**Kick-off: left hand for the light arm**

Customers of our light robot arms want to handle things made for people: bottles, tools, bucket handles, small parts. A two-jaw gripper needs new jaws for each. We will offer a five-finger robot hand, left version first, 500 a year.

**Targets**
- Each fingertip presses with 10 N and the thumb tip with 15 N. The fingertip pinch matters most, but we want it over the whole travel.
- The four hooked fingers carry a 5 kg bucket.
- The hand opens or closes within 1 s.
- The thumb swings across the palm through at least 65°.
- If power fails, the grip stays.
- Fingertips return to within 0.5 mm.
- At most 240 mm from wrist face to longest fingertip, fingers open, and 95 mm across the palm without the thumb.
- At most 800 g with everything up to and including the arm's end housing.

**Interfaces**
- The arm's end housing is in our scope as an empty shell: 50 mm skirt bore, 38 mm pilot bore, six M4 threads on a 49 mm circle, room for the arm's button and its M8 x 1 tool socket.
- The hand must come off by the 38 ±0.02 mm spigot of our other tools, held by four radial M3 screws a quarter turn apart.
- Supply is 24 V ±10%, 48 W in normal use, through contacts rated 5 A. Control is by RS485.

**Use:** indoors, dry, no washing down. Fingers must be replaceable in our service room.

**Cost:** at most EUR 2,500 works cost, with tooling spread over three years.

**Making:** we are an ordinary robotics firm with a machine shop, sheet-metal work and assembly benches. Regular suppliers cover castings, forgings, plastics, rubber, sintered and printed parts, gears, springs, heat treatment, coatings, electronics and catalogue drives.

## Design

**Six drives for twelve joints**

A finger needs at least two joints to hook a bucket, and the thumb needs a swing, a bend and something beyond it. I settle on two per finger and four in the thumb: twelve. One drive per joint is the flexible answer. A micro servo strong enough weighs 32 g, so six more would take a hand of about 710 g to about 900 g, over the 800 g limit. So I drive six axes, four knuckles, thumb swing and thumb bend, and let bars move the outer joints.

The grip must survive a power cut. A backdrivable gearmotor would need a brake in each axis. A lead screw that locks itself needs none, so I buy linear servos with screw, position sensor, force sensor and driver inside. One family for all six axes also serves the cost target.

Where do they go? Below the palm they would leave it slim. But wrist and cable socket take 34 mm, a closed servo 46 mm and the palm face 70 mm. The knuckles would stand at 150 mm and the longest tip at about 230 mm, close to the 240 mm limit, and each push would need a long rod through the palm. With the four finger servos side by side inside the palm, the knuckles stand at 137 mm and the rods stay short. The servos are 10.8 mm wide and the knuckles are 19.3 mm apart. Ring and little finger fan out by 3° and 6°, which brings their tails to 16 mm apart and still leaves 5 mm between cases.

**Getting 10 N out of a finger**

The knuckle-to-middle-joint distance is 32 mm, and the outer segments are 38 to 48 mm long. The middle finger, the longest, sets the force. The servo pushes a 7.5 mm crank behind the knuckle. In the pinch, with the knuckle 40° closed, the rod acts on an arm of 7.44 mm, so a 150 N stall gives 1.12 N m. The outer joint turns 1.05 times as fast as the knuckle, so the tip's effective lever is 2.05 × 41 + 32 cos 41° = 108 mm. That makes 10.3 N, of which the return spring takes a little. A slim in-line servo stalls at 100 N and would give 6.9 N, so I take the folded one, 105 N working and 150 N at stall, with its motor beside the screw. The motor lies toward the palm, in a window of the frame.

A longer crank would press harder, but 84° of knuckle travel already uses 9.95 mm of the 10 mm stroke. That stroke takes 0.77 s at 13 mm/s.

A tendon could bend the outer joint, but it only pulls, and it stretches. A crossed bar works both ways. It runs from the palm side of the knuckle bracket to the back of the outer link, 31.05 mm between pins. A 10 N tip force puts about 80 N of push into it (10 × 41 / 5.2). Stainless strip, 1.5 x 2.6 mm, carries that easily, at 21 MPa, and buckles only near 700 N.

The worst pull comes when something catches the back of an open fingertip. There 10 N acts on 119 mm against an arm of 6.24 mm, which is 190 N on the servo's tail. The tail pin therefore sits in two closed eyes of a 7075 clevis, and the clevis sits in a pocket of the frame, so that the walls and not the screws take the thrust.

**Small joints without slack**

Even a ball bearing of 2.5 mm bore is about 6 mm outside, wider than my 5.6 mm link bosses. I use hollow hardened pins of 2.47 mm in flanged bronze bushes. The knuckle carries about 230 N in the pinch, or 28 MPa in each bush, at slow speed. The 0.03 mm of play would still show at the fingertip, so a spring pulls every digit open, the way a grasped object does. In a free move and in a grasp, each pin then bears on the same side.

An M1.6 screw runs through the joint pins into a nut. Pin and cover end at the same level, so head and nut tighten on steel and only keep the plastic in place.

**A thumb that carries its own servo**

The segments are 56, 23 and 26 mm long. The bend servo lies between two 1.5 mm plates of 7075, set 11 mm apart for its 10.8 mm case. It pushes a 13.3 mm crank on the middle link. Two long couplers tie that link back to the thumb's bracket, so the whole thumb curls, and a short one brings the end joint along. I estimate 14.3 to 15.6 N at the tip at stall.

The swing servo lies across the palm under the heel and turns the bracket by an 8.2 mm crank. 75° takes 9.85 mm of stroke. The bracket turns on a 3 mm shaft in two bushes. The servo rocks as it works, so the frame has a 1.5 mm deep recess for it.

**Frame, skins and what 500 a year pays for**

The frame is milled from 6061 plate, 8.3 mm thick at the ribbed part. A casting would still need machining at every pocket and dowel, and 500 a year would not repay the tool. Links and brackets are small and highly loaded, so they are milled from 7075; flat couplers are laser-cut and reamed.

The white covers are moulded in PC-ABS. Finger covers run at 2,000 pairs a year and share one pair of moulds for all four fingers. They part along the finger's middle plane, with drafted wells and slots that flare toward the seam. Fingertips are TPE moulded over hard cores; palm pad, bands and thumb tip are pressed rubber. The cost target decides the thumb's sleeve. A grainy black surface does no harm there, so I save its two moulds and have it printed in nylon powder, which also needs no draft on its long screw bosses.

**Wrist and wiring**

The collar that takes the 38 mm spigot is 52 mm outside, so it covers the M4 screws on their 49 mm circle. The adapter is therefore two pieces: a plate bolted to the arm first, and a collar bolted on it. Dowels clock the stack.

The board sits on the frame's stem in the neck, on a thermal pad. Three converters make 8 V for two servos each. Six stalled servos draw 6 × 2 A × 8 V = 96 W, about 4.4 A at 24 V with 90% efficiency. The thumb's lead must follow both thumb motions, so 52 mm of it arches freely inside the palm's notch between a grommet and a tie.

**Assembly and service**

The thumb is built on the bench with its post and swing servo and goes on the frame as one unit. Each finger follows with its servo and clevis, then board, palm shell, neck, wrist base and back shell. The palm shell is screwed from behind and led out past the thumb, so a finger comes off with two shells removed and the thumb in place.

**Check against the brief**

- Finger force, 10 N: reached on paper in the pinch, at stall, by all but the middle finger, and then held by the screw. The middle finger's spring leaves it about 10.1 N and friction in its joints takes more than the rest, so it misses until it has the stronger servo below. The others have little to spare, so this is to be tested. Missed at the ends of travel, where I estimate 7.8 N for the middle finger. Continuous working force is 0.7 of these. The servos must stall at 195 N and still run at 11 mm/s, which closes the hand in 0.9 s, and the middle finger needs the index finger's 44 mm outer segment: 195 × 6.24 / 110 = 11.1 N open, before spring and friction. At that length, though, it runs into the band of the opposed thumb when its knuckle is 60° closed, so finger and thumb have still to be worked out together.
- Thumb force, 15 N: missed by up to 0.7 N at the worst place, by the estimate above. Such a servo lifts 14.3 N to 18.6 N.
- 5 kg bucket: met if the fingers share it. 12.5 N at 32 mm over a 4.9 mm arm is 82 N per rod, under the 105 N working force. Uneven sharing is to be tested. On two fingers it is 163 N. The screws hold that, not the motors, but no holding force is stated for today's servos, and the bucket may drop if they give way: the new servos must hold 195 N without power, since they can grip that hard.
- Closing time, 1 s: 0.77 s with today's servos, as no axis uses more than 10 mm of stroke. The new ones take 0.9 s at 11 mm/s, not counting the start and stop, so they are to be timed.
- Thumb swing, 65°: met, 75°.
- Grip without power: the screws lock themselves, but this is met only if the new servos hold their full 195 N. To be tested.
- Return to 0.5 mm: to be tested. The open tip moves 19 times as far as the rod, so the servo must repeat to 0.026 mm, which its maker has to confirm.
- Length, 240 mm: met, 136.9 + 80 cos 6° = 216.5 mm.
- Palm width, 95 mm: met, 80.7 mm over the shells and at most 82.3 mm over the pad.
- Mass, 800 g: met by estimate, about 710 g with today's servos. The new ones may each weigh 15 g more.
- Supply: 48 W in normal use is to be tested. Six stalled servos take 4.4 A, or 4.9 A at 21.6 V, if the converters reach 90%. That leaves almost no margin under the 5 A of the contacts. The controller must therefore let only four servos stall at once, 3.3 A, while screws hold the others; this limit has still to be programmed. RS485 is on the board.
- Arm and spigot interfaces: met, with 50 and 38 mm bores, six M4 on 49 mm, M8 x 1 and four radial M3, but the spigot is drawn at 37.98 mm, its lower limit, so it may only be turned larger. Room for the button can't be shown until I have its size.
- Indoor, dry use: met. The joints are open and greased, so water is excluded by the brief and not by the hand. Indoor dust can get in, so a regreasing interval has to be set.
- Finger replacement: every screw is reached with two shells off. Unplugging the lead, about 5 mm below the neck's rim, is to be tested.
- Cost, EUR 2,500: not costed, so not shown. Before release it needs prices for servos, parts and assembly, with tooling spread over 1,500 hands. One servo family, one bush for twenty places, shared finger moulds and the printed sleeve serve it.

Two more points stay open. The palm shell's heel bears on a lip of the neck, and I expect it to give about 1.2 mm under 40 N. If the buyer finds that too soft, the lip must be thicker. With the thumb open, its swing stalls at about 12 N sideways at the tip, short of 15 N; a 195 N servo would bring about 15.6 N, before friction.

Neither the stronger servo nor the shorter middle finger is in the model that follows, and all three steps hold up its release:

1. Find the servo, then recheck mass, current, closing time and the parts it loads.
2. Redraw the middle finger, clear of the opposed thumb.
3. Cut the power at full grip, then hang the bucket on two fingers, power off.

design.py (build123d, millimetres) builds the pieces and their assembly, and ends with product, the parts list, where each made piece names the folder of its shop programs. Its other words: bodies: what moves as one, the first standing still; joins: how the copies of a body hold; joints: a tree, each at 0 in the pose drawn; flexible: thin and springy; loops: pins that close a linkage; springs: their two ends; cables: drawn only; order: each copy with the way it comes from, and how far; show: about six seconds of the product at work; stands: false if it is held, hung or bolted down; mounted: what a wall, door or bench holds; part_of: the larger machine; carries: the load of its use; yearly: how many are made in a year; spec: the ratings, loads, sizes and flows of such a product; drives: what moves each axis; tools: tool points with their payload. Part 1 of 3:

FILE: design.py
"""Five-finger left hand: six linear servos, twelve joints, on the tool flange of its arm.

z runs from the wrist to the fingertips, y toward the thumb, and the palm faces -x.
A point in the plane of a finger or the thumb is a complex number, x + zj.
"""

import cmath
import math
from bisect import bisect
from functools import cache
from itertools import accumulate

from build123d import *


def polar(radius, degrees):
    return cmath.rect(radius, math.radians(degrees))


# Arm flange and adapter; all heights count from the wrist face
FLOOR, FOOT_SEAM, SEAM_W, BAND_LOW, BAND_HIGH, ARM_FACE = -41, -36, 0.6, -33.5, -28, -6
ARM_D, ARM_STEP_D, ARM_BORE, ARM_SKIRT_BORE, ARM_DECK = 57, 53, 43, 50, 5.5
RING_D, PILOT_D, PILOT_H, PLATE_BORE, PLATE_TOP = 58, 38, 2, 33, -1
PORT_THREAD, OUTLET_THREAD, FLANGE_SINK, COLLAR_SINK, RADIAL_SINK, NECK_SINK = 2, 8, (7.5, 3), 4.8, 6, 3.6
ARM_PCD, ARM_SCREWS, ARM_THREAD = 49, 6, 7.2  # the arm's tool flange: 6 x M4 on a circle of 49
PORT_TURN, PORT_Z, PORT_SIZE, PORT_SEAT, PORT_H, PORT_CAP = 163, -15, 15, 26.5, 10, 1.5
PORT_BEVEL, PORT_TAB, FOOT_SCREW_Z, SLIT_TURN, SLIT_W, SEAM_DEPTH = 0.8, (2.5, 5), -38.8, 300, 1, 0.5
OUTLET_TURN, OUTLET_Z, OUTLET_SEAT = 65, -20.5, 27.5  # the tool socket screws into M8 x 1
COLLAR_D, COLLAR_PCD, COLLAR_SEAT, RADIAL_Z, RADIAL_SEAT = 52, 45, 3, 4.1, 22.7
SPIGOT_D, SPIGOT_H, SPIGOT_BORE = 38, 8.1, 29
COLLAR_BORE, COLLAR_LIP_D, COLLAR_LIP_H, WRIST_LEAD = SPIGOT_D + 0.05, 40, 2, 1.5
CLOCK_PIN, CLOCK_DEPTH = polar(22, 25), 3.2  # two dowels on one line clock flange, plate, collar and hand
BASE_D, BASE_FLOOR, BASE_TOP, NECK_SEAT = 49, 7.6, 11.1, 9.6
BASE_SCREWS, BASE_DOWELS = ((4, -9.5), (4, 9.5), (-3.2, 0)), ((4, -4.5), (4, 4.5))
NECK_SCREWS = [polar(22, turn) for turn in (-58, 58, 145, 215)]
SOCKET_Z, SOCKET_X, PANEL, PANEL_HOLE, SOCKET_WELL = 24, 17.5, 2, 12.2, 19  # GX12, with room for a box spanner
CUP_END, PLUG_L, CABLE_D, TOOL_LEAD = 10, 32, 5, (-22, 0, 16.5)

# Pins, bushes and plates that all joints share; every pin is greased
PIVOT, PIVOT_PLAY, PIN_BORE, DOWEL, DOWEL_RUN, DOWEL_SLIP, LEAD_IN = 2.5, 0.03, 1.7, 2, 2.05, 2.1, 0.3
BUSH_D, BUSH_PRESS, BUSH_RIM, FLANGE_T = 3.5, 0.02, 0.55, 0.35
DOWEL_PRESS = 0.025  # oversize dowels, 2.02 m6, sit 0.012 to 0.028 tight in 2 H7
PIN_SEAT, PIN_CLEAR = 2.44, 2.6  # a joint's pin, ground to h6, sits 0.014 to 0.030 tight in its fork, reamed H7
PILOT, NUT_AF, NUT_H = 1.3, 3.2, 1.3  # ISO 4032 M1.6
BOSS_R, EYE_R, SHANK, LONG_SHANK = 2.8, 2.1, 2.6, 3.6
SHEET, THIN_SHEET = 1.5, 1.2
SLIT, SLIT_ROOT, FORK_W, GAP, LINK_W = 2.4, 3, 5.6, 6.4, 9.2
COUPLER_Y, HOOK_Y = -0.35, 0.85  # a coupler and a spring's end lie side by side in a slit
PITCH = {1.6: 0.35, 2: 0.4, 2.5: 0.45, 3: 0.5, 4: 0.7, 8: 1}
CLEAR = {1.6: 1.8, 2: 2.2, 2.5: 2.7, 3: 3.4, 4: 4.5}

# Linear servos
ROD_D, ROD_L, ROD_OUT = 5, 18, 0.5
LONG_ROD_END, ROD_END, SHORT_ROD_END, ROD_NECK, BALL_D, ROD_EYE_W = 15.2, 8.5, 4.4, 3.4, 4.8, 3.8
STUD_L, RELIEF_D, RELIEF_W, HOOK_SLOT, HOOK_ROOM = 3, 2.3, 1, 1, 2.3
SPARE_THREAD = 0.3  # stands out of the rod, so that the whole depth of its thread bears
SERVO_W, SERVO_H, NOSE_W, NOSE_H = 10.8, 21.6, 8.4, 10.8
SENSOR, SERVO_RIBS, SERVO_SHOULDER, SERVO_L = (5, 9.5), 21, 33, 43.5  # from the tail's pivot; to the rod's face, closed
TAIL_EYE_R, TAIL_EYE_W, CLEVIS_W = 2.5, 6, 10.6
SIDE_OUTLET, REAR_OUTLET, LEAD_D, LEAD_BEND = (17, 0, 15.6), (11, 0, 8.7), 2.3, 7.5

# Fingers: y and z of the knuckle, fan, curl as drawn, length of the outer segment
FINGERS = {
    "index": (27.3, 136.9, -2, 40, 44),
    "middle": (8, 136.9, 0, 40, 48),
    "ring": (-11.3, 136.9, 3, 0, 44),
    "little": (-30.6, 135.4, 6, 0, 38),
}
FIRST_L, LEAN, CURL = 32, 6, 84
TAIL = 9.2 - 62.5j  # the servo's tail, from the knuckle
CRANK = polar(7.5, -37)  # on the first link
ANCHOR = polar(5.5, 214)  # the coupler's pin on the bracket
HORN = polar(5.2, -59)  # the coupler's pin on the outer link
TANG_W, TANG_L, WEB = 5.5, 17, -1.4 + 26j
BRACKET_L, BRACKET_SCREWS, BRACKET_DOWEL, KEY_L = 25, (-14.5, -22.5), -18.5, 5
BRACKET_SEAT, BRACKET_TOP = -3.5, -0.5
EAR_R, KNUCKLE_SEAT, EAR_SEAT = 4.3, 7, CLEVIS_W / 2
TAIL_FOOT, TAIL_FOOT_T, TAIL_SCREWS = (12.8, -10.3, 3.2), 4, ((-4, -6), (4, -6))  # width, from, to

# Thumb: leans count toward the back of the thumb, BEND toward its belly
SWING_AT, SWING, SWING_CRANK = (-17, 20.5, 60.4), 75, polar(8.2, 46)
THUMB_BASE, THUMB_L, MIDDLE_L = -13, 56, 23
THUMB_LEAN, MIDDLE_LEAN, END_LEAN, BEND = 29, -13, -20, (-22, 13)
THUMB_ANCHOR, MIDDLE_HORN = 6.3 + 5.7j, -6.2 - 2.5j  # the long couplers' pins
PLATE_ANCHOR, END_HORN = polar(6, 70), polar(7, 220)  # the short coupler's pins
THUMB_TAIL, THUMB_CRANK, SPACER_AT = -6.5 + 0.5j, polar(13.3, 182), 2.9 + 41j
BASE_SPRING_PIN, END_SPRING_PIN, NOSE_R, NOSE_SLOT = 0.8 + 7.2j, 0.2 + 16.5j, 3.2, 4
THUMB_W, PLATES_IN, PLATES_OUT, COUPLERS_OUT = 10.2, 11, 14, 16.6
SWING_TAIL, SWING_Z, CLEVIS_Y = -11.3 - 31.4j, 64, -29  # x + yj
SWING_HOOK_Z, SPRING_POST = 57.1, (-10, -24.5, 53.7)  # the swing spring's two ends
SLOTS = [(z - SWING_AT[2] - h / 2, z - SWING_AT[2] + h / 2) for z, h in ((SWING_Z, 5.6), (SWING_HOOK_Z, HOOK_SLOT))]
LOW_LUG, HIGH_LUG, LUG_R = (52.3, 55), (69.6, 72.3), 3.8
SWING_BORE, SWING_BUSH_D, SWING_BUSH_L, END_PLAY = 3, 4, 4, 0.15
HUB_LOW, HUB_HIGH = LOW_LUG[1] + FLANGE_T, HIGH_LUG[0] - FLANGE_T - END_PLAY
SHAFT_D, SHAFT_L, SHAFT_THREAD = SWING_BORE - PIVOT_PLAY, HIGH_LUG[1] - LOW_LUG[0], 6
SLEEVE_SCREWS = (-11.7 + 0.5j, -16.7 + 46j, 7 + 49j, 12.3 + 13j)
SLEEVE_SEAT, HEEL_SEAT, THUMB_SEAT, END_SEAT, CHEEK_FLAT = 8.7, COUPLERS_OUT / 2, 9.2, 6.3, 9.9
COUPLER_ROOM, COUPLER_ROOM_D, COUPLER_WALL = 7.5 + 9.5j, 6, 0.8  # inside the sleeve's heel
LEAD_PORT, GROMMET_HOLE, GROMMET_BORE, GROMMET_PANEL, GROMMET_LIP = 14 + 18.2j, 4, 2.5, 1, (6.5, 1.2)
COLUMN, TIE_Z, TIE_W, TIE_T = (-21, -16, 8, 12.5), 55.3, 2.5, 1  # the post's column in x and y
TIED_AT = (sum(COLUMN[:2]) / 2, COLUMN[2] - LEAD_D / 2)  # the servo's lead is tied to it here

# Springs: each pulls its digit open, as a grasped object does, so that no pin crosses its play
# Hooked: wire, mean radius, active coils, free length, and the flat link that keeps the coils clear of the joint
FINGER_SPRING = dict(wire=0.5, radius=1.7, coils=27, free=20.3, link=8)  # 3.5 to 7.7 N, 650 MPa
SWING_SPRING = dict(wire=0.6, radius=2.1, coils=25, free=23.4, link=13.5)  # 4.4 to 11.4 N, 690 MPa
STRAP_T, STRAP_EYE, STRAP_HOLE, STRAP_RIM = 0.6, 2.2, 1.4, 0.7
# Wound: wire, mean radius, pitch, whole coils, legs, degrees of wind with the thumb open
BASE_SPRING = dict(wire=0.9, radius=3, pitch=0.92, coils=5, legs=(7.5, 8), wind=32)  # 33 to 69 N mm, 1090 MPa
END_SPRING = dict(wire=0.5, radius=1.7, pitch=0.52, coils=3, legs=(4.3, 7), wind=16)  # 4.5 to 11 N mm, 1020 MPa
ARBOR_D, ARBOR_BORE = 4.6, 2.6

# Palm frame and board
FRAME_FACE, LAND_X, STEM_X, TAIL_SEAT, RIB_X, POST_X, FOOT_X = -5.5, -1.5, -1, 1.8, 2.8, 6, 7.2
RIB_Z, FOOT_H, STEM_W, NOSE_BAY_W, POST_D, ROCK_DEPTH = 51.3, 5, 38, 10, 3.8, 1.5
ROCK_AT, ROCK_SIZE = (-7, SWING_Z + 6), (40, 23.4, 3.2)  # the swing servo's recess
SERVO_BAY, LEAD_SLOT = (12, -56, -27.8), (3.6, -78, -50)  # width, from and to along a finger's line
THUMB_LEAD_Y, THUMB_LEAD_SLOT = 2.5, (4, 48, 62.5)
POST_SCREWS, POST_BOLT, POST_DOWELS = ((15, 49.5), (22.5, 49.5)), (16.5, 75), ((18.75, 49.5), (21.5, 75))
CLEVIS_SCREWS, FOOT_T, HEAD_T, SPRING_POST_DEPTH, STUD_PIN_L = (-11, 11), 2, 4, 5, 10
BACK_SCREWS = ((-34.7, 74.5), (33.7, 74.5), (-37, 118), (33.8, 118))
CLEVIS_FOOT = (-2.6, 2)  # from and to, beside its screws; it ends short of the rocking servo
HEEL_SCREW, HEEL_CORE_X, HEEL_CORE_D = (-0.4, 88), -11, 1.8  # its long boss is cored out from under the pad
PALM_SCREWS, PALM_PILOT = ((-19, 110), (-1, 116), (17, 104), HEEL_SCREW), 4.3
BOARD_X, BOARD_T, BOARD_Z, SHELF_Z = 1, 1.2, 34, 50.45
HEAT_PAD = (32, 10, 2.5)  # the board squeezes it by a fifth
BOARD_SIDE = ((21, -17, 1), (21, 4.5, 2), (25.4, 9.5, 1), (25.4, 17, 1))  # it passes the neck's waist
BOARD_HOLES = ((-16.5, -9), (3, -9), (-18.5, 7), (19.1, 7.2))
SERVO_SOCKETS = [(8.2 * k, 13) for k in (-1.5, -0.5, 1.5, 2.5, 0.5, -2.5)]
INLET, CONTACT_PITCH, HEADER_H = (12, -12.8), 1.5, 4.7  # Pico-SPOX sockets

# Skin. A row: place along z, from and to across, height above the parting, fullness, swell, [depth below it, fullness]
SEAM_X, SEAM_GAP, LIMB_GAP, LIP_H, WAIST_Z = -1, 0.2, 0.1, 1.2, 38
NOTCH_X, NOTCH_Y, NOTCH_Z, NOTCH_WALL, PAD_EDGE = -7.5, 7, 94, 1.3, -8
NOTCH_FLOOR = ((NOTCH_X, 75), (-9.7, 82), (-10.7, 95))  # it rises over the fingers' servos
WALL, THIN_WALL, RECESS, PROUD, PAD_PROUD, SHUT_OFF = 2, 1.4, 0.4, 0.4, 0.8, 3
PALM_WALL, SLEEVE_WALL, BELLY_STEP, PAD_BEVEL, SCOOP_AT, SCOOP_D = 1.7, 1.1, 0.2, 0.6, (-14, 15, 53.8), 11
HEEL_LIP, HEEL_LIP_H, HEEL_LIP_T, HEEL_GAP, HEEL_LEAD = (-22, 3), 2, 1.3, 0.2, 0.4  # on the neck's rim
BACK_FLAT, NAIL_FLAT = ((10, -3), (8.8, 20)), ((-9.1, -2), (-4, 26))  # facets on the backs of fingers and thumb
HAND_ROWS = [
    (52, -36, 37.5, 20, 3.6, 0.25, 19.5, 3.1),
    (62, -38, 38, 20.5, 3.8, 0.22, 20.7, 3.1),
    (76, -40, 38.5, 20, 3.8, 0.15, 21.3, 3.3),
    (88, -41, 38.7, 15.5, 3.8, 0.15, 21.2, 3.5),
    (101, -41.7, 38.7, 11.5, 5, 0.1, 20.7, 3.6),
    (124, -42, 38.7, 10, 5, 0, 18.5, 4.8),
    (139, -42, 38.5, 9, 5, 0, 16, 5.6),
]
NECK_ROWS = [
    (8.3, -26.4, 26.4, 25.4, 2, 0, 27.4, 2.1),
    (13, -27.2, 27.2, 26.2, 2, 0, 28.2, 2.1),
    (19, -27.1, 27.1, 25.8, 2, 0, 27.7, 2.1),
    (26, -26.3, 26.3, 23, 2, 0, 24.8, 2.1),
    (32, -25.6, 25.6, 20, 2, 0, 21.6, 2.1),
    (38, -26, 26, 17.8, 2.1, 0, 19.3, 2.1),
    (45, -30.5, 31, 18.3, 2.6, 0.1, 18.6, 2.4),
    (51.8, -36, 37.5, 20, 3.6, 0.25, 19.5, 3.1),
]
NECK_BORE_ROWS = [
    (7, -25.2, 25.2, 24.1, 2, 0, 26.2, 2.1),
    (19, -24.6, 24.6, 23.5, 2, 0, 25.3, 2.1),
    (26, -24.2, 24.2, 21, 2, 0, 22.8, 2.1),
    (32, -23.8, 23.8, 18, 2, 0, 19.6, 2.1),
    (38, -23.4, 23.4, 15.7, 2, 0, 16.3, 2.1),
    (45, -28.3, 28.5, 16.5, 2.5, 0.09, 16.8, 2.4),
    (53, -35, 36.3, 18.4, 3.7, 0.28, 17.8, 3.2),
]
FINGER_ROWS = [
    (-10.5, -9.3, 10.7, 8.4, 3.5),
    (3, -9.3, 10.5, 8.4, 3.5),
    (14, -7.2, 9.8, 7.7, 3.6),
    (26, -5.4, 9.5, 7.2, 4),
    (38, -5, 9.4, 6.9, 4),
]
SLEEVE_ROWS = [
    (-4, -14, 14, 10.4, 3.2, -0.1),
    (5, -15, 14.5, 10.8, 3.3, -0.15),
    (14, -16.3, 15, 11.3, 3.4, -0.25),
    (30, -18, 14, 11.8, 3.5, -0.3),
    (44, -18.7, 11.5, 11.8, 3.9, -0.05),
    (63, -18.6, 9.5, 11.8, 4.2, 0),
]
MIDDLE_ROWS = [
    (-13, -14.3, 7.5, 10, 4),
    (-6, -16.1, 7.9, 10, 4.2),
    (0, -16.9, 8.4, 10.1, 4.4),
    (9, -15, 8.2, 9.8, 4.8),
    (18, -11.7, 6, 8.3, 3.8),
    (28, -9, 5.5, 7.6, 3.8),
]
THUMB_TIP_ROWS = [(-2, -9.6, 6, 8, 3.5), (7, -7.7, 6.3, 7.6, 3.2), (14, -6.4, 6.2, 6.9, 3), (26, -5, 5.6, 6, 2.6)]


def fingertip_rows(length):
    """The outer segment: full at the joint, a hollow before the pulp, and a little curved."""
    return [
        (-1, -5, 10, 7.1, 3.6),
        (9, -4.4, 9.7, 7, 3.2),
        (0.53 * length, -2.8, 8, 6.5, 2.8),
        (0.73 * length, -5.2, 6.2, 6.3, 2.5),
        (length, -5.6, 4.6, 5.7, 2.3),
    ]


def bone_rows(length):
    """The hard core under the rubber."""
    return [
        (-2, -3.8, 8.9, 6, 3.6),
        (9, -3.2, 8.6, 5.9, 3.2),
        (0.53 * length, -1.6, 6.8, 5.2, 2.8),
        (length - 4, -1.8, 2.6, 3.6, 2.4),
    ]


# ---- Sculpted bodies ----

LIMB = Plane(origin=(0, 0, 0), x_dir=(0, 0, 1), z_dir=(0, 1, 0))  # parted between left and right
PALM = Plane(origin=(SEAM_X, 0, 0), x_dir=(0, 0, 1), z_dir=(-1, 0, 0))  # parted between palm and back
DRAFT = math.tan(math.radians(1.5))
SKINS = {
    "hand": dict(rows=HAND_ROWS, at=PALM, peak=(0.65, 0.2)),
    "neck": dict(rows=NECK_ROWS, at=PALM, peak=(0.65, 0.2)),
    "neck bore": dict(rows=NECK_BORE_ROWS, at=PALM, peak=(0.65, 0.2)),
    "finger": dict(rows=FINGER_ROWS, start=(10, "barrel")),
    "sleeve": dict(rows=SLEEVE_ROWS, start=(4, "edge"), peak=(1, 0.25)),
    "middle": dict(rows=MIDDLE_ROWS),
    "thumb tip": dict(rows=THUMB_TIP_ROWS, end=(6, "dome")),
    **{("tip", f[4]): dict(rows=fingertip_rows(f[4]), end=(5.5, "dome")) for f in FINGERS.values()},
    **{("bone", f[4]): dict(rows=bone_rows(f[4]), end=(3, "dome")) for f in FINGERS.values()},
}


def arch(along, left, right, high, full, swell, peak):
    """Half a section, from right over to left; it leans in from the parting by the draft."""
    middle, half, spans = (left + right) / 2, (right - left) / 2, 14
    lean = min(DRAFT * abs(high), 0.6 * half)
    fine = []
    for k in range(401):
        turn = k * math.pi / 400
        rise = math.sin(turn) ** (2 / full) if 0 < k < 400 else 0
        across = math.copysign(abs(math.cos(turn)) ** (2 / full), math.cos(turn))
        mound = 1 + swell * math.exp(-((((across + 1) / 2 - peak[0]) / peak[1]) ** 2))
        fine.append(Vector(along, middle + (half - lean * rise) * across, high * mound * rise))
    run = [0, *accumulate((b - a).length for a, b in zip(fine, fine[1:]))]
    spots = [(bisect(run, run[-1] * k / spans) - 1, run[-1] * k / spans) for k in range(1, spans)]
    between = [fine[i] + (fine[i + 1] - fine[i]) * ((s - run[i]) / (run[i + 1] - run[i])) for i, s in spots]
    ways = [Vector(0, -lean, way * high).normalized() * (run[-1] / spans) for way in (1, -1)]
    return Edge.make_spline([fine[0], *between, fine[-1]], ways, parameters=list(range(spans + 1)), scale=False)


def closing(row, depth, how):
    """Rows that close an end over depth: a dome, a barrel round a joint's axis, or a flat with a round edge."""
    along, left, right, high, full, swell, low, low_full = row
    middle, rows = (left + right) / 2, []
    for f in (0.12, 0.2, 0.3, 0.4, 0.5, 0.6, 0.7, 0.8, 0.87, 0.93, 0.97, 0.99, 1):
        wide, tall = {"dome": (f, f), "barrel": (f, 1 - (1 - f) ** 4 * 1.3), "edge": (1, 1)}[how]
        edge = abs(depth) * (1 - f) * (how == "edge")
        across = (middle + (left - middle) * wide + edge, middle + (right - middle) * wide - edge)
        place = along + depth * (1 - math.sqrt(1 - f * f))
        rows.append((place, *across, high * tall - edge, full, swell, low * tall - edge, low_full))
    return rows


def even(rows, count=22):
    """Rows at even steps, on curves that pass through the given ones without overshooting."""
    pairs = list(zip(rows, rows[1:]))
    steps = [math.hypot(b[0] - a[0], max(abs(b[i] - a[i]) for i in (1, 2, 3, 6))) for a, b in pairs]
    rates = [[(v - u) / h for u, v in zip(a, b)] for (a, b), h in zip(pairs, steps)]
    inner = [[2 * p * q / (p + q) if p * q > 0 else 0 for p, q in zip(a, b)] for a, b in zip(rates, rates[1:])]
    slopes, run, out = [rates[0], *inner, rates[-1]], [0, *accumulate(steps)], []
    for i in range(count):
        s = i * run[-1] / (count - 1)
        k = min(bisect(run, s), len(steps)) - 1
        t, h = (s - run[k]) / steps[k], steps[k]
        weights = ((1 + 2 * t) * (1 - t) ** 2, t * t * (3 - 2 * t), t * (1 - t) ** 2 * h, t * t * (t - 1) * h)
        sizes = zip(rows[k], rows[k + 1], slopes[k], slopes[k + 1])
        out.append([sum(w * v for w, v in zip(weights, size)) for size in sizes])
    return out


def stations(name, inset=0):
    """The rows of a skin, moved in by inset; an inset body runs on past an open end."""
    given = [(*row, 0)[:6] + (row[6:] or row[3:5]) for row in SKINS[name]["rows"]]
    rows = [list(row) for row in given]
    for k, row in enumerate(rows):
        before, after = given[max(k - 1, 0)], given[min(k + 1, len(given) - 1)]
        for i, way in ((1, 1), (2, -1), (3, -1), (6, -1)):
            row[i] += way * inset * math.hypot(1, (after[i] - before[i]) / (after[0] - before[0]))
    for way, how in ((1, SKINS[name].get("start")), (-1, SKINS[name].get("end"))):
        first, *rest = rows[::way]
        if how:
            ends = closing((first[0] + way * inset, *first[1:]), way * (how[0] - inset), how[1])
        else:
            ends = [(first[0] - way, *first[1:]), first] if inset else [first]
        rows = (ends + rest)[::way]
    return even(rows)


@cache
def skin(name, inset=0):
    """A skin as a solid, lofted through its rows."""
    at, peak, wires = SKINS[name].get("at", LIMB), SKINS[name].get("peak", (0, 1)), []
    for along, left, right, high, full, swell, low, low_full in stations(name, inset):
        above = arch(along, left, right, high, full, swell, peak)
        below = arch(along, left, right, -low, low_full, swell if at is LIMB else 0, peak)
        wires.append(at * Wire([above, below]))
    return Solid.make_loft(wires)


def half_skin(name, side, gap):
    """The half of a skin above (1) or below (-1) its seam."""
    seam = SKINS[name].get("at", LIMB).offset(side * gap / 2)
    return skin(name).split(seam, keep=Keep.TOP if side > 0 else Keep.BOTTOM)


# ---- Sketches and features that many pieces share ----


def xy(point):
    return (point.real, point.imag)


def xz(point, y=0):
    return (point.real, y, point.imag)


def heading(point):
    return math.degrees(cmath.phase(point))


def face_of(corners):
    """A face from corners (start, middle, end of an arc), with straight lines between them."""
    edges = []
    for (start, middle, end), (following, _, _) in zip(corners, corners[1:] + corners[:1]):
        if abs(end - start) > 1e-6:
            edges.append(Edge.make_three_point_arc(xy(start), xy(middle), xy(end)))
        if abs(following - end) > 1e-6:
            edges.append(Edge.make_line(xy(end), xy(following)))
    face = Face(Wire(edges))
    return face if face.normal_at().Z > 0 else -face


def outline(*corners):
    """A polygon of corners (u, v), or (u, v, radius) where they are rounded."""
    points, arcs = [complex(*corner[:2]) for corner in corners], []
    for k, (point, corner) in enumerate(zip(points, corners)):
        back, on = (polar(1, heading(other - point)) for other in (points[k - 1], points[(k + 1) % len(points)]))
        radius, half = (*corner, 0)[2], abs(cmath.phase(on / back)) / 2
        reach, rise = radius / math.tan(half), radius / math.sin(half) - radius
        arcs.append((point + back * reach, point + polar(rise, heading(back + on)), point + on * reach))
    return face_of(arcs)


def lever(*eyes):
    """The outline of a belt laid anticlockwise round eyes (centre, radius); a negative radius is a hollow."""
    normals = [
        heading(b - a) - math.degrees(math.acos((r - s) / abs(b - a)))
        for (a, r), (b, s) in zip(eyes, eyes[1:] + eyes[:1])
    ]
    arcs = []
    for k, (centre, radius) in enumerate(eyes):
        wrap = (normals[k] - normals[k - 1]) % math.copysign(360, radius)
        arcs.append(tuple(centre + polar(radius, normals[k - 1] + wrap * f) for f in (0, 0.5, 1)))
    return face_of(arcs)


def across(face, width=120):
    """A side view (x, z), drawn out to both sides."""
    return Solid.extrude(Plane.XZ.offset(width / 2) * face, (0, width, 0))


def flared(face, width):
    """The +y half of a slot; it widens toward the seam, so that a mould's steel can shut off on its walls."""
    narrow, depth = face.outer_wire(), width / 2 + 1
    wide = narrow.offset_2d(depth * math.tan(math.radians(SHUT_OFF)), Kind.INTERSECTION)
    return Solid.make_loft([Plane.XZ.offset(-width / 2) * narrow, Plane.XZ.offset(1) * wide], ruled=True)


def through(face, start, end):
    """A view of the palm (y, z), drawn out along x."""
    return Solid.extrude(Plane.YZ.offset(start) * face, (end - start, 0, 0))


def peg(at, way, diameter, length, draft=0):
    """A round boss or hole that starts at a point, and with draft widens on its way."""
    plane, wider = Plane(origin=at, z_dir=way), length * math.tan(math.radians(draft))
    if draft:
        return Solid.make_cone(diameter / 2, diameter / 2 + wider, length, plane)
    return Solid.make_cylinder(diameter / 2, length, plane)


def cut(*shapes):
    for shape in shapes:
        add(shape, mode=Mode.SUBTRACT)


def tap(at, way, size, depth):
    """A blind thread, with its core hole three pitches deeper."""
    cut(peg(at, way, size, depth), peg(at, way, size - PITCH[size], depth + 3 * PITCH[size]))


X, Y, Z = Vector(1, 0, 0), Vector(0, 1, 0), Vector(0, 0, 1)


# ---- Linkages ----


def follower(anchor, span, horn, drawn, angle):
    """Crossed four-bar: the next segment's angle on a link at angle; drawn gives both in one known pose."""
    length = coupler_length(anchor, span, horn, drawn)
    seen = anchor * polar(1, -angle) - span * 1j
    corner = math.acos((abs(seen) ** 2 + abs(horn) ** 2 - length**2) / (2 * abs(seen) * abs(horn)))
    return heading(seen * cmath.rect(1, math.copysign(corner, horn.real)) / horn)


def coupler_length(anchor, span, horn, drawn):
    return abs(polar(1, drawn[0]) * (span * 1j + polar(1, drawn[1]) * horn) - anchor)


FINGER_BAR = (ANCHOR, FIRST_L, HORN, (LEAN, 0))
THUMB_BAR = (THUMB_ANCHOR, THUMB_L, MIDDLE_HORN, (THUMB_LEAN, MIDDLE_LEAN))
END_BAR = (PLATE_ANCHOR, MIDDLE_L, END_HORN, (MIDDLE_LEAN, END_LEAN))


def frame(point, angle=0, y=0):
    """A place in a limb's plane, turned from z toward -x."""
    return Pos(*xz(point, y)) * Rot(0, -angle, 0)


def aimed(start, end, y=0):
    """A place at start whose z points to end."""
    return frame(start, heading(end - start) - 90, y)


def knuckle_place(finger):
    y, z, fan, *_ = FINGERS[finger]
    return Pos(0, y, z) * Rot(fan, 0, 0)


def on_palm(finger, side, along):
    """(y, z) of a point beside a finger's line, measured from its knuckle."""
    return tuple((knuckle_place(finger) * Pos(0, side, along)).position)[1:]


HAND = Pos(0, 0, -FLOOR)
SWIVEL = Pos(*SWING_AT)
THUMB = SWIVEL * frame(THUMB_BASE, THUMB_LEAN)
MIDDLE = THUMB * frame(THUMB_L * 1j, MIDDLE_LEAN)
END = MIDDLE * frame(MIDDLE_L * 1j, END_LEAN)


# ---- Arm flange and adapter ----


def ring_section(*points):
    """A turned profile of points (diameter, z), revolved about z."""
    add(Solid.revolve(Plane.XZ * outline(*[(d / 2, z) for d, z in points]), 360, Axis.Z))


def circle_of(diameter, count, start=0):
    return [xy(polar(diameter / 2, start + k * 360 / count)) for k in range(count)]


def radial(turn, radius, z):
    """A place on a round wall, with its z pointing outward."""
    return Rot(0, 0, turn) * Pos(radius, 0, z) * Rot(0, 90, 0)


ARM_HOLES, COLLAR_HOLES, RADIAL_TURNS = circle_of(ARM_PCD, ARM_SCREWS), circle_of(COLLAR_PCD, 4, 45), (0, 90, 180, 270)
PORT, OUTLET = radial(PORT_TURN, PORT_SEAT, PORT_Z), radial(OUTLET_TURN, OUTLET_SEAT, OUTLET_Z)
FOOT_SCREW = radial(PORT_TURN, RING_D / 2, FOOT_SCREW_Z)
SOCKET, CONTACTS = radial(0, SOCKET_X, SOCKET_Z) * Rot(0, -1, 0), circle_of(5.4, 4, 30)  # square to its drafted panel


def make_arm_flange():
    step, deck = ARM_STEP_D + 0.06, ARM_FACE - ARM_DECK  # the foot ring is pressed on
    with BuildPart() as flange:
        ring_section(
            *[(ARM_SKIRT_BORE, FLOOR), (step - 0.8, FLOOR), (step, FLOOR + 0.4), (step, BAND_HIGH)],
            *[(ARM_D, BAND_HIGH), (ARM_D, ARM_FACE - 0.5), (ARM_D - 1, ARM_FACE), (PILOT_D + 1, ARM_FACE)],
            *[(PILOT_D, ARM_FACE - 0.5), (PILOT_D, deck), (ARM_BORE, deck), (ARM_BORE, BAND_HIGH)],
            (ARM_SKIRT_BORE, BAND_HIGH - 1.5),
        )
        for hole in ARM_HOLES:
            tap((*hole, ARM_FACE), -Z, 4, ARM_THREAD)
        cut(peg((*xy(CLOCK_PIN), ARM_FACE), -Z, DOWEL_SLIP, CLOCK_DEPTH))
        with BuildSketch(Plane(PORT)):
            RectangleRounded(PORT_SIZE + 0.1, PORT_SIZE + 0.1, 2.55)
        with BuildSketch(Plane(OUTLET)):
            Circle(5.5)
        extrude(amount=3, mode=Mode.SUBTRACT)
        cut(PORT * peg((0, 0, 0), -Z, PORT_THREAD, 6), OUTLET * peg((0, 0, 0), -Z, OUTLET_THREAD, 7))
        cut(FOOT_SCREW * peg((0, 0, 0), -Z, CLEAR[2], 6))
    return flange.part


def make_flange_band():
    bore = ARM_STEP_D + 0.2
    with BuildPart() as band:
        ring_section((bore, 0), (RING_D, 0), (RING_D, BAND_HIGH - BAND_LOW), (bore, BAND_HIGH - BAND_LOW))
    return band.part


def make_foot_ring():
    top, seam, root = BAND_LOW - FLOOR, FOOT_SEAM - FLOOR, RING_D - 2 * SEAM_DEPTH
    with BuildPart() as ring:
        ring_section(
            *[(ARM_STEP_D, 0), (RING_D, 0), (RING_D, seam - SEAM_W), (root, seam - SEAM_W), (root, seam)],
            *[(RING_D, seam), (RING_D, top - 0.3), (RING_D - 0.6, top), (ARM_STEP_D + 1, top), (ARM_STEP_D, top - 0.5)],
        )
        with BuildSketch(Plane(radial(SLIT_TURN, root / 2, top))):  # the joint in the upper bead
            SlotCenterToCenter(2 * (top - seam), SLIT_W)
        extrude(amount=1, mode=Mode.SUBTRACT)
        cut(HAND * FOOT_SCREW * peg((0, 0, 0), -Z, 2, 4))
    return ring.part


def make_port_boss():
    with BuildPart() as boss:
        with BuildSketch():
            RectangleRounded(PORT_SIZE, PORT_SIZE, 2.5)
            Circle(CLEAR[2] / 2, mode=Mode.SUBTRACT)
        extrude(amount=PORT_H)
        chamfer(boss.faces().sort_by(Axis.Z)[-1].outer_wire().edges(), PORT_BEVEL)
    return boss.part


def make_port_cap():
    with BuildPart() as cap:
        with BuildSketch():
            RectangleRounded(PORT_SIZE, PORT_SIZE - 1, 2.5)
            with Locations((PORT_SIZE / 2, 0)):  # tab
                RectangleRounded(2 * PORT_TAB[0], PORT_TAB[1], 1.5)
            Circle(CLEAR[2] / 2, mode=Mode.SUBTRACT)
        extrude(amount=PORT_CAP)
    return cap.part


def make_adapter_plate():
    pilot, low, seat = PILOT_D - 0.05, ARM_FACE - PILOT_H, PLATE_TOP - COLLAR_LIP_H - 0.2
    with BuildPart() as plate:
        ring_section(
            *[(PLATE_BORE, low), (pilot - 1, low), (pilot, low + 0.5), (pilot, ARM_FACE), (RING_D - 0.6, ARM_FACE)],
            *[(RING_D, ARM_FACE + 0.3), (RING_D, PLATE_TOP - 0.5), (RING_D - 1, PLATE_TOP)],
            *[(COLLAR_LIP_D + 2 * LEAD_IN, PLATE_TOP), (COLLAR_LIP_D, PLATE_TOP - LEAD_IN)],
            *[(COLLAR_LIP_D, seat), (PLATE_BORE, seat)],
        )
        with Locations(*[(*hole, PLATE_TOP) for hole in ARM_HOLES]):
            CounterBoreHole(CLEAR[4] / 2, FLANGE_SINK[0] / 2, FLANGE_SINK[1])
        with Locations(*[(*hole, PLATE_TOP) for hole in COLLAR_HOLES]):
            Hole(2.5 / 2)
        with Locations((*xy(CLOCK_PIN), PLATE_TOP)):
            Hole(DOWEL / 2)
    return plate.part


def make_adapter_collar():
    lip, low = COLLAR_LIP_D - 0.05, PLATE_TOP - COLLAR_LIP_H
    with BuildPart() as collar:
        ring_section(
            *[(COLLAR_BORE, low), (lip - 2 * LEAD_IN, low), (lip, low + LEAD_IN), (lip, PLATE_TOP)],
            *[(COLLAR_D, PLATE_TOP), (COLLAR_D, SPIGOT_H - 0.3), (COLLAR_D - 0.6, SPIGOT_H)],
            *[(COLLAR_BORE + 1, SPIGOT_H), (COLLAR_BORE, SPIGOT_H - WRIST_LEAD)],
        )
        with Locations((*xy(CLOCK_PIN), SPIGOT_H)):
            Hole(DOWEL_SLIP / 2)
        with Locations(*[(*hole, SPIGOT_H) for hole in COLLAR_HOLES]):
            CounterBoreHole(CLEAR[2.5] / 2, COLLAR_SINK / 2, SPIGOT_H - COLLAR_SEAT)
        for turn in RADIAL_TURNS:
            seat = radial(turn, RADIAL_SEAT, RADIAL_Z)
            cut(seat * peg((0, 0, 0), Z, RADIAL_SINK, 5), seat * peg((0, 0, 0), -Z, CLEAR[3], 5))
    return collar.part


# ---- Wrist and palm frame ----


def make_wrist_base():
    spigot = SPIGOT_D - 0.02
    with BuildPart() as base:
        ring_section(
            *[(SPIGOT_BORE, 0), (spigot - 1, 0), (spigot, WRIST_LEAD), (spigot, SPIGOT_H), (BASE_D, SPIGOT_H)],
            *[(BASE_D, BASE_TOP - 0.5), (BASE_D - 1, BASE_TOP), (0, BASE_TOP), (0, BASE_FLOOR)],
            (SPIGOT_BORE, BASE_FLOOR),
        )
        with Locations(*[(*hole, BASE_TOP) for hole in BASE_SCREWS]):
            Hole(CLEAR[3] / 2)
        with Locations(*[(*hole, BASE_TOP) for hole in BASE_DOWELS]):
            Hole(DOWEL_SLIP / 2)
        with Locations((*xy(CLOCK_PIN), BASE_TOP)):
            Hole(DOWEL / 2)
        for hole in NECK_SCREWS:
            mouth = (*xy(hole), SPIGOT_H)
            cut(peg(mouth, Z, NECK_SINK, NECK_SEAT - SPIGOT_H), peg(mouth, Z, CLEAR[1.6], 4))
        cut(*[radial(turn, SPIGOT_D / 2, RADIAL_Z) * peg((0, 0, 0), -Z, 3, 6) for turn in RADIAL_TURNS])
    return base.part


TAIL_HOLES = [on_palm(finger, side, TAIL.imag + along) for finger in FINGERS for side, along in TAIL_SCREWS]
CLEVIS_HOLES = [(CLEVIS_Y, SWING_Z + z) for z in CLEVIS_SCREWS]
KEY_HOLES = [*[on_palm(finger, 0, BRACKET_DOWEL) for finger in FINGERS], (CLEVIS_Y, SWING_Z), *POST_DOWELS]


def strip(width, start, end, radius=0):
    return outline(*[(side * width / 2, z, radius) for side, z in ((-1, start), (1, start), (1, end), (-1, end))])


def lane(finger, *sizes):
    """A strip along a finger's line, seen on the palm."""
    y, z, fan, *_ = FINGERS[finger]
    return Pos(y, z) * Rot(0, 0, fan) * strip(*sizes)


def tail_pocket(finger):
    """It takes the servo's push and pull from the clevis into the frame."""
    width, start, end = TAIL_FOOT
    return lane(finger, width + 0.1, TAIL.imag + start - 0.02, TAIL.imag + end + 0.02, 1.6)


def lead_slots():
    return [*[lane(finger, *LEAD_SLOT, 1.7) for finger in FINGERS], Pos(THUMB_LEAD_Y, 0) * strip(*THUMB_LEAD_SLOT, 1.7)]


def make_palm_frame():
    stem = STEM_W / 2
    rim = [(32.8, RIB_Z), (32.8, 69, 4), (35.7, 72, 3), (35.7, 125, 2), (-19, 125), (-39.1, 122.6, 2)]
    rim += [(-36.7, 72, 3), (-32, 68, 4), (-31, RIB_Z)]
    plan = outline((-stem, BASE_TOP), (stem, BASE_TOP), (stem, 38, 8), *rim, (-stem, 39, 8))
    with BuildPart() as palm:
        with BuildSketch(Plane.YZ.offset(FRAME_FACE)):  # stem
            add(plan)
        extrude(amount=STEM_X - FRAME_FACE)
        with BuildSketch(Plane.YZ.offset(STEM_X)):  # a shelf bears the board's edge behind its sockets
            add(plan)
            add(outline((-50, 0), (50, 0), (50, SHELF_Z), (-50, SHELF_Z)), mode=Mode.SUBTRACT)
        extrude(amount=BOARD_X - STEM_X)
        with BuildSketch(Plane.YZ.offset(STEM_X)):  # ribbed part
            add(outline(*rim))
        extrude(amount=RIB_X - STEM_X)
        with BuildSketch(Plane.YZ.offset(STEM_X)), Locations((0, BASE_TOP + FOOT_H / 2)):  # foot
            Rectangle(STEM_W, FOOT_H)
        extrude(amount=FOOT_X - STEM_X)
        cut(*[through(slot, FRAME_FACE, RIB_X) for slot in lead_slots()])
        for finger in FINGERS:
            cut(through(lane(finger, *SERVO_BAY, 2.6), FRAME_FACE, 20), through(tail_pocket(finger), TAIL_SEAT, 20))
            cut(through(lane(finger, NOSE_BAY_W, -35, 0), LAND_X, 20))
            cut(through(lane(finger, FORK_W + 0.05, -35, 0), BRACKET_SEAT, 20))
            cut(*[peg((FRAME_FACE, *on_palm(finger, 0, along)), X, CLEAR[2], 3) for along in BRACKET_SCREWS])
        cut(*[peg((FRAME_FACE, *hole), X, 2.5, RIB_X - FRAME_FACE) for hole in TAIL_HOLES])
        with BuildSketch(Plane.YZ.offset(FRAME_FACE)), Locations(ROCK_AT):  # the swing servo rocks here
            RectangleRounded(*ROCK_SIZE)
        extrude(amount=ROCK_DEPTH, mode=Mode.SUBTRACT)
        for y, z in BACK_SCREWS:
            add(peg((RIB_X, y, z), X, POST_D, POST_X - RIB_X))
            tap((POST_X, y, z), -X, 1.6, 3.5)
        for y, z in BOARD_HOLES:
            add(peg((STEM_X, y, BOARD_Z + z), X, POST_D, BOARD_X - STEM_X))
            tap((BOARD_X, y, BOARD_Z + z), -X, 1.6, 3.5)
        cut(*[peg((FRAME_FACE, *hole), X, CLEAR[1.6], RIB_X - FRAME_FACE) for hole in PALM_SCREWS])
        cut(*[peg((FRAME_FACE, *hole), X, DOWEL_SLIP, KEY_L / 2 + 0.5) for hole in KEY_HOLES])
        cut(*[peg((FRAME_FACE, *hole), X, 2, STEM_X - FRAME_FACE) for hole in POST_SCREWS])
        for hole in CLEVIS_HOLES:
            tap((FRAME_FACE, *hole), X, 2, 4)
        cut(peg((FRAME_FACE, *POST_BOLT), X, CLEAR[2], RIB_X - FRAME_FACE))
        stud = (FRAME_FACE, *SPRING_POST[1:])
        cut(peg(stud, X, DOWEL, SPRING_POST_DEPTH), peg(stud, X, DOWEL - 0.15, SPRING_POST_DEPTH + 1))
        cut(*[peg((*hole, BASE_TOP), Z, 3, FOOT_H) for hole in BASE_SCREWS[:2]])
        tap((*BASE_SCREWS[2], BASE_TOP), Z, 3, FOOT_H + 1)
        cut(*[peg((*hole, BASE_TOP), Z, DOWEL, FOOT_H) for hole in BASE_DOWELS])
    return palm.part


def make_tail_clevis():
    """Two closed eyes hold a finger's servo against push and pull alike; their axis is the origin."""
    sole = TAIL_SEAT - TAIL.real
    with BuildPart() as clevis:
        with BuildSketch(Plane.YZ.offset(sole)):
            add(strip(*TAIL_FOOT, 2))
            with Locations(*TAIL_SCREWS):
                Circle(CLEAR[2.5] / 2, mode=Mode.SUBTRACT)
        extrude(amount=TAIL_FOOT_T)
        with BuildSketch(Plane.YZ.offset(sole)):
            Rectangle(CLEVIS_W, 2 * BOSS_R)
            Rectangle(GAP, 2 * BOSS_R, mode=Mode.SUBTRACT)
        extrude(amount=BOSS_R - sole)
        cut(peg((0, -CLEVIS_W / 2, 0), Y, PIN_SEAT, CLEVIS_W))
    return clevis.part


def make_main_board():
    with BuildPart() as board:
        with BuildSketch():
            add(outline(*BOARD_SIDE, *[(-u, v, r) for u, v, r in BOARD_SIDE[::-1]]))
            with Locations(*BOARD_HOLES):
                Circle(CLEAR[1.6] / 2, mode=Mode.SUBTRACT)
        extrude(amount=BOARD_T)
    return board.part


def make_thermal_pad():
    with BuildPart() as pad:
        Box(*HEAT_PAD)
    return pad.part


# ---- Shells of the hand ----


def knuckle_opening():
    """What the two shells leave open for the fingers, seen from the side."""
    edge = [(-30, 124.5), (-7, 124.5), (-4, 128.5, 3), (2, 128.5, 8), (9, 131, 8), (12.5, 135.5, 2), (30, 135.5)]
    return across(outline(*edge, (30, 150), (-30, 150)))


def notch_walls(grown):
    faces = []
    for x in (0, -32):
        more = grown + (NOTCH_X - x) * math.tan(math.radians(4))
        corner = (NOTCH_Y - more, NOTCH_Z + more, 12 + more)
        faces.append(Plane.YZ.offset(x) * outline((corner[0], 30), (60, 30), (60, corner[1]), corner))
    return Solid.make_loft([face.outer_wire() for face in faces], ruled=True)


def thumb_notch(grown=0):
    """The hollow in the palm in which the thumb swings; it opens toward the front."""
    floor = [(x + grown, z, 10) for x, z in NOTCH_FLOOR]
    return notch_walls(grown) - across(outline((floor[0][0], 20), *floor, (floor[-1][0], 110), (5, 110), (5, 20)), 140)


def thumb_window():
    """Lets the thumb's post and the swing servo through the notch's wall and floor, and the lead clear of its edges."""
    faces, ports = [], []
    for x, more in ((-16.5, 0), (-4, 0.7)):
        side, top = 35 + more, 80 + more
        faces.append(Plane.YZ.offset(x) * outline((1, 30), (side - 4, 30), (side, 63), (side, top, 3), (1, top)))
    for x, more in ((-22, 0), (-4, 1)):
        side, top = 11 + more, 88.5 + more
        ports.append(Plane.YZ.offset(x) * outline((2, 35), (side, 35), (side, top, 1), (2, top + 6)))
    window, port = (Solid.make_loft([face.outer_wire() for face in ends], ruled=True) for ends in (faces, ports))
    return window.fuse(port & across(outline((0, 30), (-21.3, 30), (-21.3, 76, 10), (-12.3, 97), (0, 97))))


def pad_zone():
    edge = outline((-50, 53), (50, 53), (50, 119), (10, 123.7, 100), (-50, 123.7))
    return through(edge, -40, PAD_EDGE) - notch_walls(1.5)


def screw_well(seat, way):
    """The drafted well of an M1.6 screw in a moulding, from its seat outward."""
    return peg(seat, way, 3.5, 20, 1)


def nut_well(seat):
    """A drafted hexagonal pocket that keeps an M1.6 nut from turning, from its seat toward +y."""
    ends = []
    for depth in (0, 20):
        corners = (NUT_AF + 0.1 + 2 * depth * DRAFT) / math.cos(math.radians(30))
        ends.append(Plane(seat, x_dir=Z, z_dir=Y).offset(depth) * outline(*circle_of(corners, 6)).outer_wire())
    return Solid.make_loft(ends, ruled=True)


def make_palm_shell():
    with BuildPart() as shell:
        add(half_skin("hand", 1, SEAM_GAP))
        bosses = [peg((FRAME_FACE, *hole), -X, 3.8, 15, 1) for hole in PALM_SCREWS]
        cut(skin("hand", PALM_WALL).cut(thumb_notch(NOTCH_WALL), *bosses))
        cut(pad_zone() - skin("hand", RECESS), thumb_notch(), thumb_window(), knuckle_opening())
        for hole in PALM_SCREWS:  # screwed from behind the frame, so that the shell comes off with its pad on
            cut(peg((FRAME_FACE - PALM_PILOT, *hole), X, PILOT - 0.1, PALM_PILOT + 1, 0.8))
        cut(peg((HEEL_CORE_X, *HEEL_SCREW), -X, HEEL_CORE_D, 15, 1))
        cut(*[through(lip, SEAM_X - LIP_H - 0.2, 0) for lip in seam_strips(WALL / 2 - 0.05, WALL + 0.5, 0.3)])
    return shell.part


def seam_strips(outer, inner, longer=0):
    """Two strips along the side seams, between two depths under the skin."""
    rows = [row for row in stations("hand") if 82 < row[0] < 112]
    heights = [rows[0][0] - longer, *[row[0] for row in rows[1:-1]], rows[-1][0] + longer]
    strips = []
    for side, way in ((1, 1), (2, -1)):
        a, b = ([(row[side] + way * depth, z) for row, z in zip(rows, heights)] for depth in (outer, inner))
        sides = [Edge.make_spline([Vector(point) for point in line]) for line in (a, b)]
        strips.append(Face(Wire([*sides, Edge.make_line(a[0], b[0]), Edge.make_line(a[-1], b[-1])])))
    return strips


def make_back_shell():
    with BuildPart() as shell:
        add(half_skin("hand", -1, SEAM_GAP))
        bosses = []
        for y, z in BACK_SCREWS:  # each boss runs out into the side wall
            eyes = (complex(y, z), complex(y * 1.3, z))
            ends = [Plane.YZ.offset(x) * lever(*[(eye, r) for eye in eyes]) for x, r in ((POST_X, 2.65), (26, 3))]
            bosses.append(Solid.make_loft([end.outer_wire() for end in ends], ruled=True))
        cut(skin("hand", WALL).cut(*bosses), knuckle_opening())
        for hole in BACK_SCREWS:
            cut(screw_well((POST_X + 1, *hole), X), peg((POST_X, *hole), X, CLEAR[1.6], 2))
        add([through(lip, SEAM_X - LIP_H, SEAM_X + 0.5) for lip in seam_strips(WALL / 2, WALL - 0.05)])
    return shell.part


def pad_crown():
    with BuildPart() as crown:
        add(skin("hand", -PAD_PROUD))
        add(pad_zone(), mode=Mode.INTERSECT)
        chamfer(crown.faces().sort_by(SortBy.AREA)[-1].edges(), PAD_BEVEL)
    return crown.part


def make_palm_pad():
    crown = pad_crown()
    with BuildPart() as pad:
        add(crown)
        cut(skin("hand", RECESS))
    return pad.part


def neck_ribs():
    """Inside the neck: the panel for the socket and four screw bosses."""
    panel = outline((11, -11, 9), (11, 11, 9), (-21, 12.5), (-21, -12.5))
    ribs = [SOCKET * Solid.extrude(panel, 12 * Z)]
    for hole in NECK_SCREWS:
        ends = [Plane.XY.offset(z) * lever((hole, r), (hole * 1.3, r)) for z, r in ((BASE_TOP, 1.8), (WAIST_Z, 2.1))]
        ribs.append(Solid.make_loft([end.outer_wire() for end in ends], ruled=True))
    return ribs


def under_heel(*steps):
    """A body that follows the palm shell's lower edge, through steps (z, depth under the skin)."""
    edges = [PALM * arch(z, *stations("hand", depth)[0][1:6], SKINS["hand"]["peak"]) for z, depth in steps]
    return Solid.make_loft([Wire([edge, Edge.make_line(edge @ 1, edge @ 0)]) for edge in edges], ruled=True)


def heel_lip():
    """A ledge in the neck's bore, and the lip on it that bears the heel of the palm against a grasp."""
    rim, (left, right), face = NECK_ROWS[-1][0], HEEL_LIP, PALM_WALL + HEEL_GAP
    top, back = rim + HEEL_LIP_H, face + HEEL_LIP_T
    wider = (top - WAIST_Z) * DRAFT
    span = through(outline((left - wider, WAIST_Z), (right + wider, WAIST_Z), (right, top), (left, top)), -30, PAD_EDGE)
    ledge = span - under_heel(*[(z, back + (rim - z) * DRAFT) for z in (WAIST_Z - 1, top + 1)])
    return ledge, ledge & under_heel((rim, face), (top, face + HEEL_LEAD))


def neck_hollows():
    """The bore with the screws' pilot holes; the socket's well and hole, and the scoop under the thumb's shaft."""
    pilots = [peg((*xy(hole), BASE_TOP + 5), -Z, PILOT - 0.1, 6, 0.8) for hole in NECK_SCREWS]
    well, hole = peg((0, 0, PANEL), Z, SOCKET_WELL, 12, 2.5), peg((0, 0, -1), Z, PANEL_HOLE, 4, 2)
    scoop = peg(SCOOP_AT, -X, SCOOP_D, 20, 2)
    return skin("neck bore").cut(*neck_ribs(), heel_lip()[0]).fuse(*pilots), [SOCKET * well, SOCKET * hole, scoop]


def make_neck_cover():
    bore, side_holes = neck_hollows()
    with BuildPart() as neck:
        add(skin("neck"))
        cut(bore, *side_holes)
        add(heel_lip()[1])
    return neck.part

# ---- Fingers ----


def pin_holes(width, *holes):
    """Holes (centre, diameter) right through a link, with a lead-in on both faces."""
    for centre, diameter in holes:
        cut(peg(xz(centre, -width), Y, diameter, 2 * width))
        cut(*[peg(xz(centre, side * (width / 2 - LEAD_IN)), side * Y, diameter, 1, 45) for side in (1, -1)])


def tongue(profile, width):
    """A link that goes into a fork, with a lead-in all round both faces."""
    with BuildPart() as blank:
        add(across(profile, width))
        chamfer(blank.faces().filter_by(Plane.XZ).edges(), LEAD_IN)
    return blank.part


def make_knuckle_bracket():
    foot = [(complex(x, 0.4 - BRACKET_L), 0.4) for x in (BRACKET_SEAT + 0.4, BRACKET_TOP - 0.4)]
    necks = (complex(BRACKET_SEAT - 3.2, -9), -3.2), (complex(BRACKET_TOP + 2.6, -5.1), -2.6)
    blank = tongue(lever((0j, BOSS_R), (ANCHOR, EYE_R), necks[0], *foot, necks[1]), FORK_W)
    with BuildPart() as bracket:
        add(blank)
        cut(across(outline((-10, -5.6), (10, -5.6), (10, 5), (-10, 5)), SLIT))
        pin_holes(FORK_W, (0j, BUSH_D), (ANCHOR, DOWEL))
        cut(*[peg((BRACKET_SEAT, 0, along), X, 2, 4) for along in BRACKET_SCREWS])
        cut(peg((BRACKET_SEAT, 0, BRACKET_DOWEL), X, DOWEL, 4))
    return bracket.part


def make_first_link():
    with BuildPart() as link:
        with BuildSketch(Plane.XZ):
            add(lever((0j, BOSS_R), (CRANK, EYE_R), (10 + 4j, -6), (FIRST_L * 1j, BOSS_R)))
        extrude(amount=LINK_W / 2, both=True)
        with BuildSketch(Plane.XZ):  # two webs stay between the cheeks, one on each side of the coupler
            Rectangle(30, 80)
            cut(outline((0.7, 4.2), (1.1, 3.9), (2.7, 6.5), (2.1, 11), (1.2, 12.4)))
            cut(outline((-4, 21.7), (WEB.real, 19.7), xy(WEB), (-4, WEB.imag - 1.6)))
        extrude(amount=GAP / 2, both=True, mode=Mode.SUBTRACT)
        pin_holes(LINK_W, (0j, PIN_SEAT), (FIRST_L * 1j, PIN_SEAT), (CRANK, DOWEL))
    return link.part


def make_outer_link():
    corners = [(TANG_W - 1 + 3j, 1), (complex(TANG_W - 1, TANG_L - 1), 1), (complex(1, TANG_L - 1), 1)]
    blank = tongue(lever((0j, BOSS_R), (HORN, EYE_R), *corners, (-3.2 + 5.4j, -3.2)), FORK_W)
    with BuildPart() as link:
        add(blank)
        cut(across(outline((-10, -10), (10, -10), (10, SLIT_ROOT), (-10, SLIT_ROOT)), SLIT))
        pin_holes(FORK_W, (0j, BUSH_D), (HORN, DOWEL))
    return link.part


def coupler(bar, thickness, hole=DOWEL_RUN, shank=SHANK):
    length, eye = coupler_length(*bar), hole / 2 + EYE_R - DOWEL_RUN / 2
    waist = [complex(along, -shank / 2 - 6) for along in (4.5, length - 4.5)]
    with BuildPart() as link:
        with BuildSketch():
            sides = [(p, -6) for p in waist], [(p.conjugate(), -6) for p in waist[::-1]]
            add(lever((0j, eye), *sides[0], (length, eye), *sides[1]))
            with Locations((0, 0), (length, 0)):
                Circle(hole / 2, mode=Mode.SUBTRACT)
        extrude(amount=thickness)
    return link.part


def make_finger_coupler():
    return coupler(FINGER_BAR, SHEET)


def finger_band_zone():
    band = outline((-13, 10), (-5, 7.5, 12), (3, 4.5, 12), (14, 2), (14, 30.5), (3, 27, 8), (-13, 24.5))
    window = outline((14, 5.5), (3.3, 11, 3), (7, 26, 2), (14, 27.5))
    return across(band - window, 40)


def crank_room(crank, width):
    """A drafted pocket in a half shell for a crank's eye and the rod end in it."""
    return Solid.make_cone(BALL_D / 2 + 0.2, EYE_R + 0.1, width / 2, Plane(xz(crank), z_dir=Y))


def finger_openings():
    """The shell's end round the middle joint, the room between its ears, and the slot for bracket and rod."""
    ear = FIRST_L * 1j
    end = lever((-12 + 27.7j, 1), (-4.6 + 28.4j, 0.6), (ear, -EAR_R), (5.3 + 31j, 0.8), (14 + 34.5j, 1), (50j, 8))
    between = outline((-12, 27), (4.6, 27), (4.6, 45), (-12, 45))
    slot = outline((-15, -15), (15, -15), (15, -8), (7.5, -4.4), (-3, 7), (-15, 7))
    return [across(end, 40), flared(between, LINK_W), flared(slot, GAP + 0.4), crank_room(CRANK, LINK_W)]


def screw_seat(side, at, inner, seat, hole=PIN_CLEAR):
    """A boss round a pin's end. The screw's head on the left and its nut on the right tighten on the steel pin."""
    well = screw_well(xz(at, seat), Y) if side > 0 else nut_well(xz(at, seat))
    return peg(xz(at, inner), Y, 5.4, 12, 1), [well, peg(xz(at), Y, hole, seat)]


FINGER_SEATS = ((0j, LINK_W / 2, KNUCKLE_SEAT), (FIRST_L * 1j, LINK_W / 2, EAR_SEAT))


def half_shell(side, name, zone, openings, seats):
    """The left (1) or right (-1) half of a limb's shell, with the recess for its rubber band."""
    bosses, wells = zip(*[screw_seat(side, *seat) for seat in seats])
    with BuildPart() as shell:
        add(half_skin(name, 1, LIMB_GAP))
        cut(skin(name, THIN_WALL).cut(*bosses), zone - skin(name, RECESS), *openings)
        for well in wells:
            cut(*well)
    return shell.part if side > 0 else mirror(shell.part, Plane.XZ)


def rubber_band(name, zone):
    with BuildPart() as band:
        add(skin(name, -PROUD))
        add(zone, mode=Mode.INTERSECT)
        cut(skin(name, RECESS))
    return band.part


def make_finger_shell_left():
    return half_shell(1, "finger", finger_band_zone(), finger_openings(), FINGER_SEATS)


def make_finger_shell_right():
    return half_shell(-1, "finger", finger_band_zone(), finger_openings(), FINGER_SEATS)


def make_finger_band():
    return rubber_band("finger", finger_band_zone())


def rubber_zone(length):
    """Where an outer segment is rubber: all but its collar and the strip along its back."""
    edge = [(-15, 7.5), (4.3, 7.5, 4), (4.3, 0.5 * length, 6), (8.5, 0.62 * length), (15, 0.62 * length)]
    return across(outline(*edge, (15, length + 5), (-15, length + 5)), 40)


def tip_opening():
    ear = (0j, EAR_R + 0.3)
    return across(lever((-15 - 9j, 1), (15 - 9j, 1), (15 + 0.6j, 1), (6.2 + 2.2j, -1.5), ear, (-15 + 5.5j, 1)), 40)


def tang_socket(left, right, stops):
    """A drafted socket for a link's tang; stops are (z, change at left, change at right, change of half width)."""
    wires = []
    for z, low, high, wide in stops:
        half = FORK_W / 2 + wide
        corners = [(left + low, -half), (right + high, -half), (right + high, half), (left + low, half)]
        wires.append(Plane.XY.offset(z) * outline(*corners).outer_wire())
    return Solid.make_loft(wires, ruled=True)


def tip_socket(length):
    stops = [(-3, -0.25, 0.25, 0.25), (TANG_L + 0.1, -0.05, 0.05, 0.05), (length - 11, 0.1, -3.3, -1)]
    return tang_socket(0, TANG_W, stops)


def tip_skin(length):
    return skin(("tip", length)) - across(outline(*BACK_FLAT, (15, 0)), 40)


def tip_core(length):
    with BuildPart() as core:
        add(tip_skin(length))
        cut(rubber_zone(length) - skin(("bone", length)), tip_opening(), tip_socket(length))
    return core.part


def fingertip(length):
    with BuildPart() as tip:
        add(skin(("tip", length)))
        add(rubber_zone(length), mode=Mode.INTERSECT)
        cut(skin(("bone", length)))
    return tip.part


def make_tip_core():
    return tip_core(FINGERS["index"][4])


def make_long_tip_core():
    return tip_core(FINGERS["middle"][4])


def make_short_tip_core():
    return tip_core(FINGERS["little"][4])


def make_fingertip():
    return fingertip(FINGERS["index"][4])


def make_long_fingertip():
    return fingertip(FINGERS["middle"][4])


def make_short_fingertip():
    return fingertip(FINGERS["little"][4])
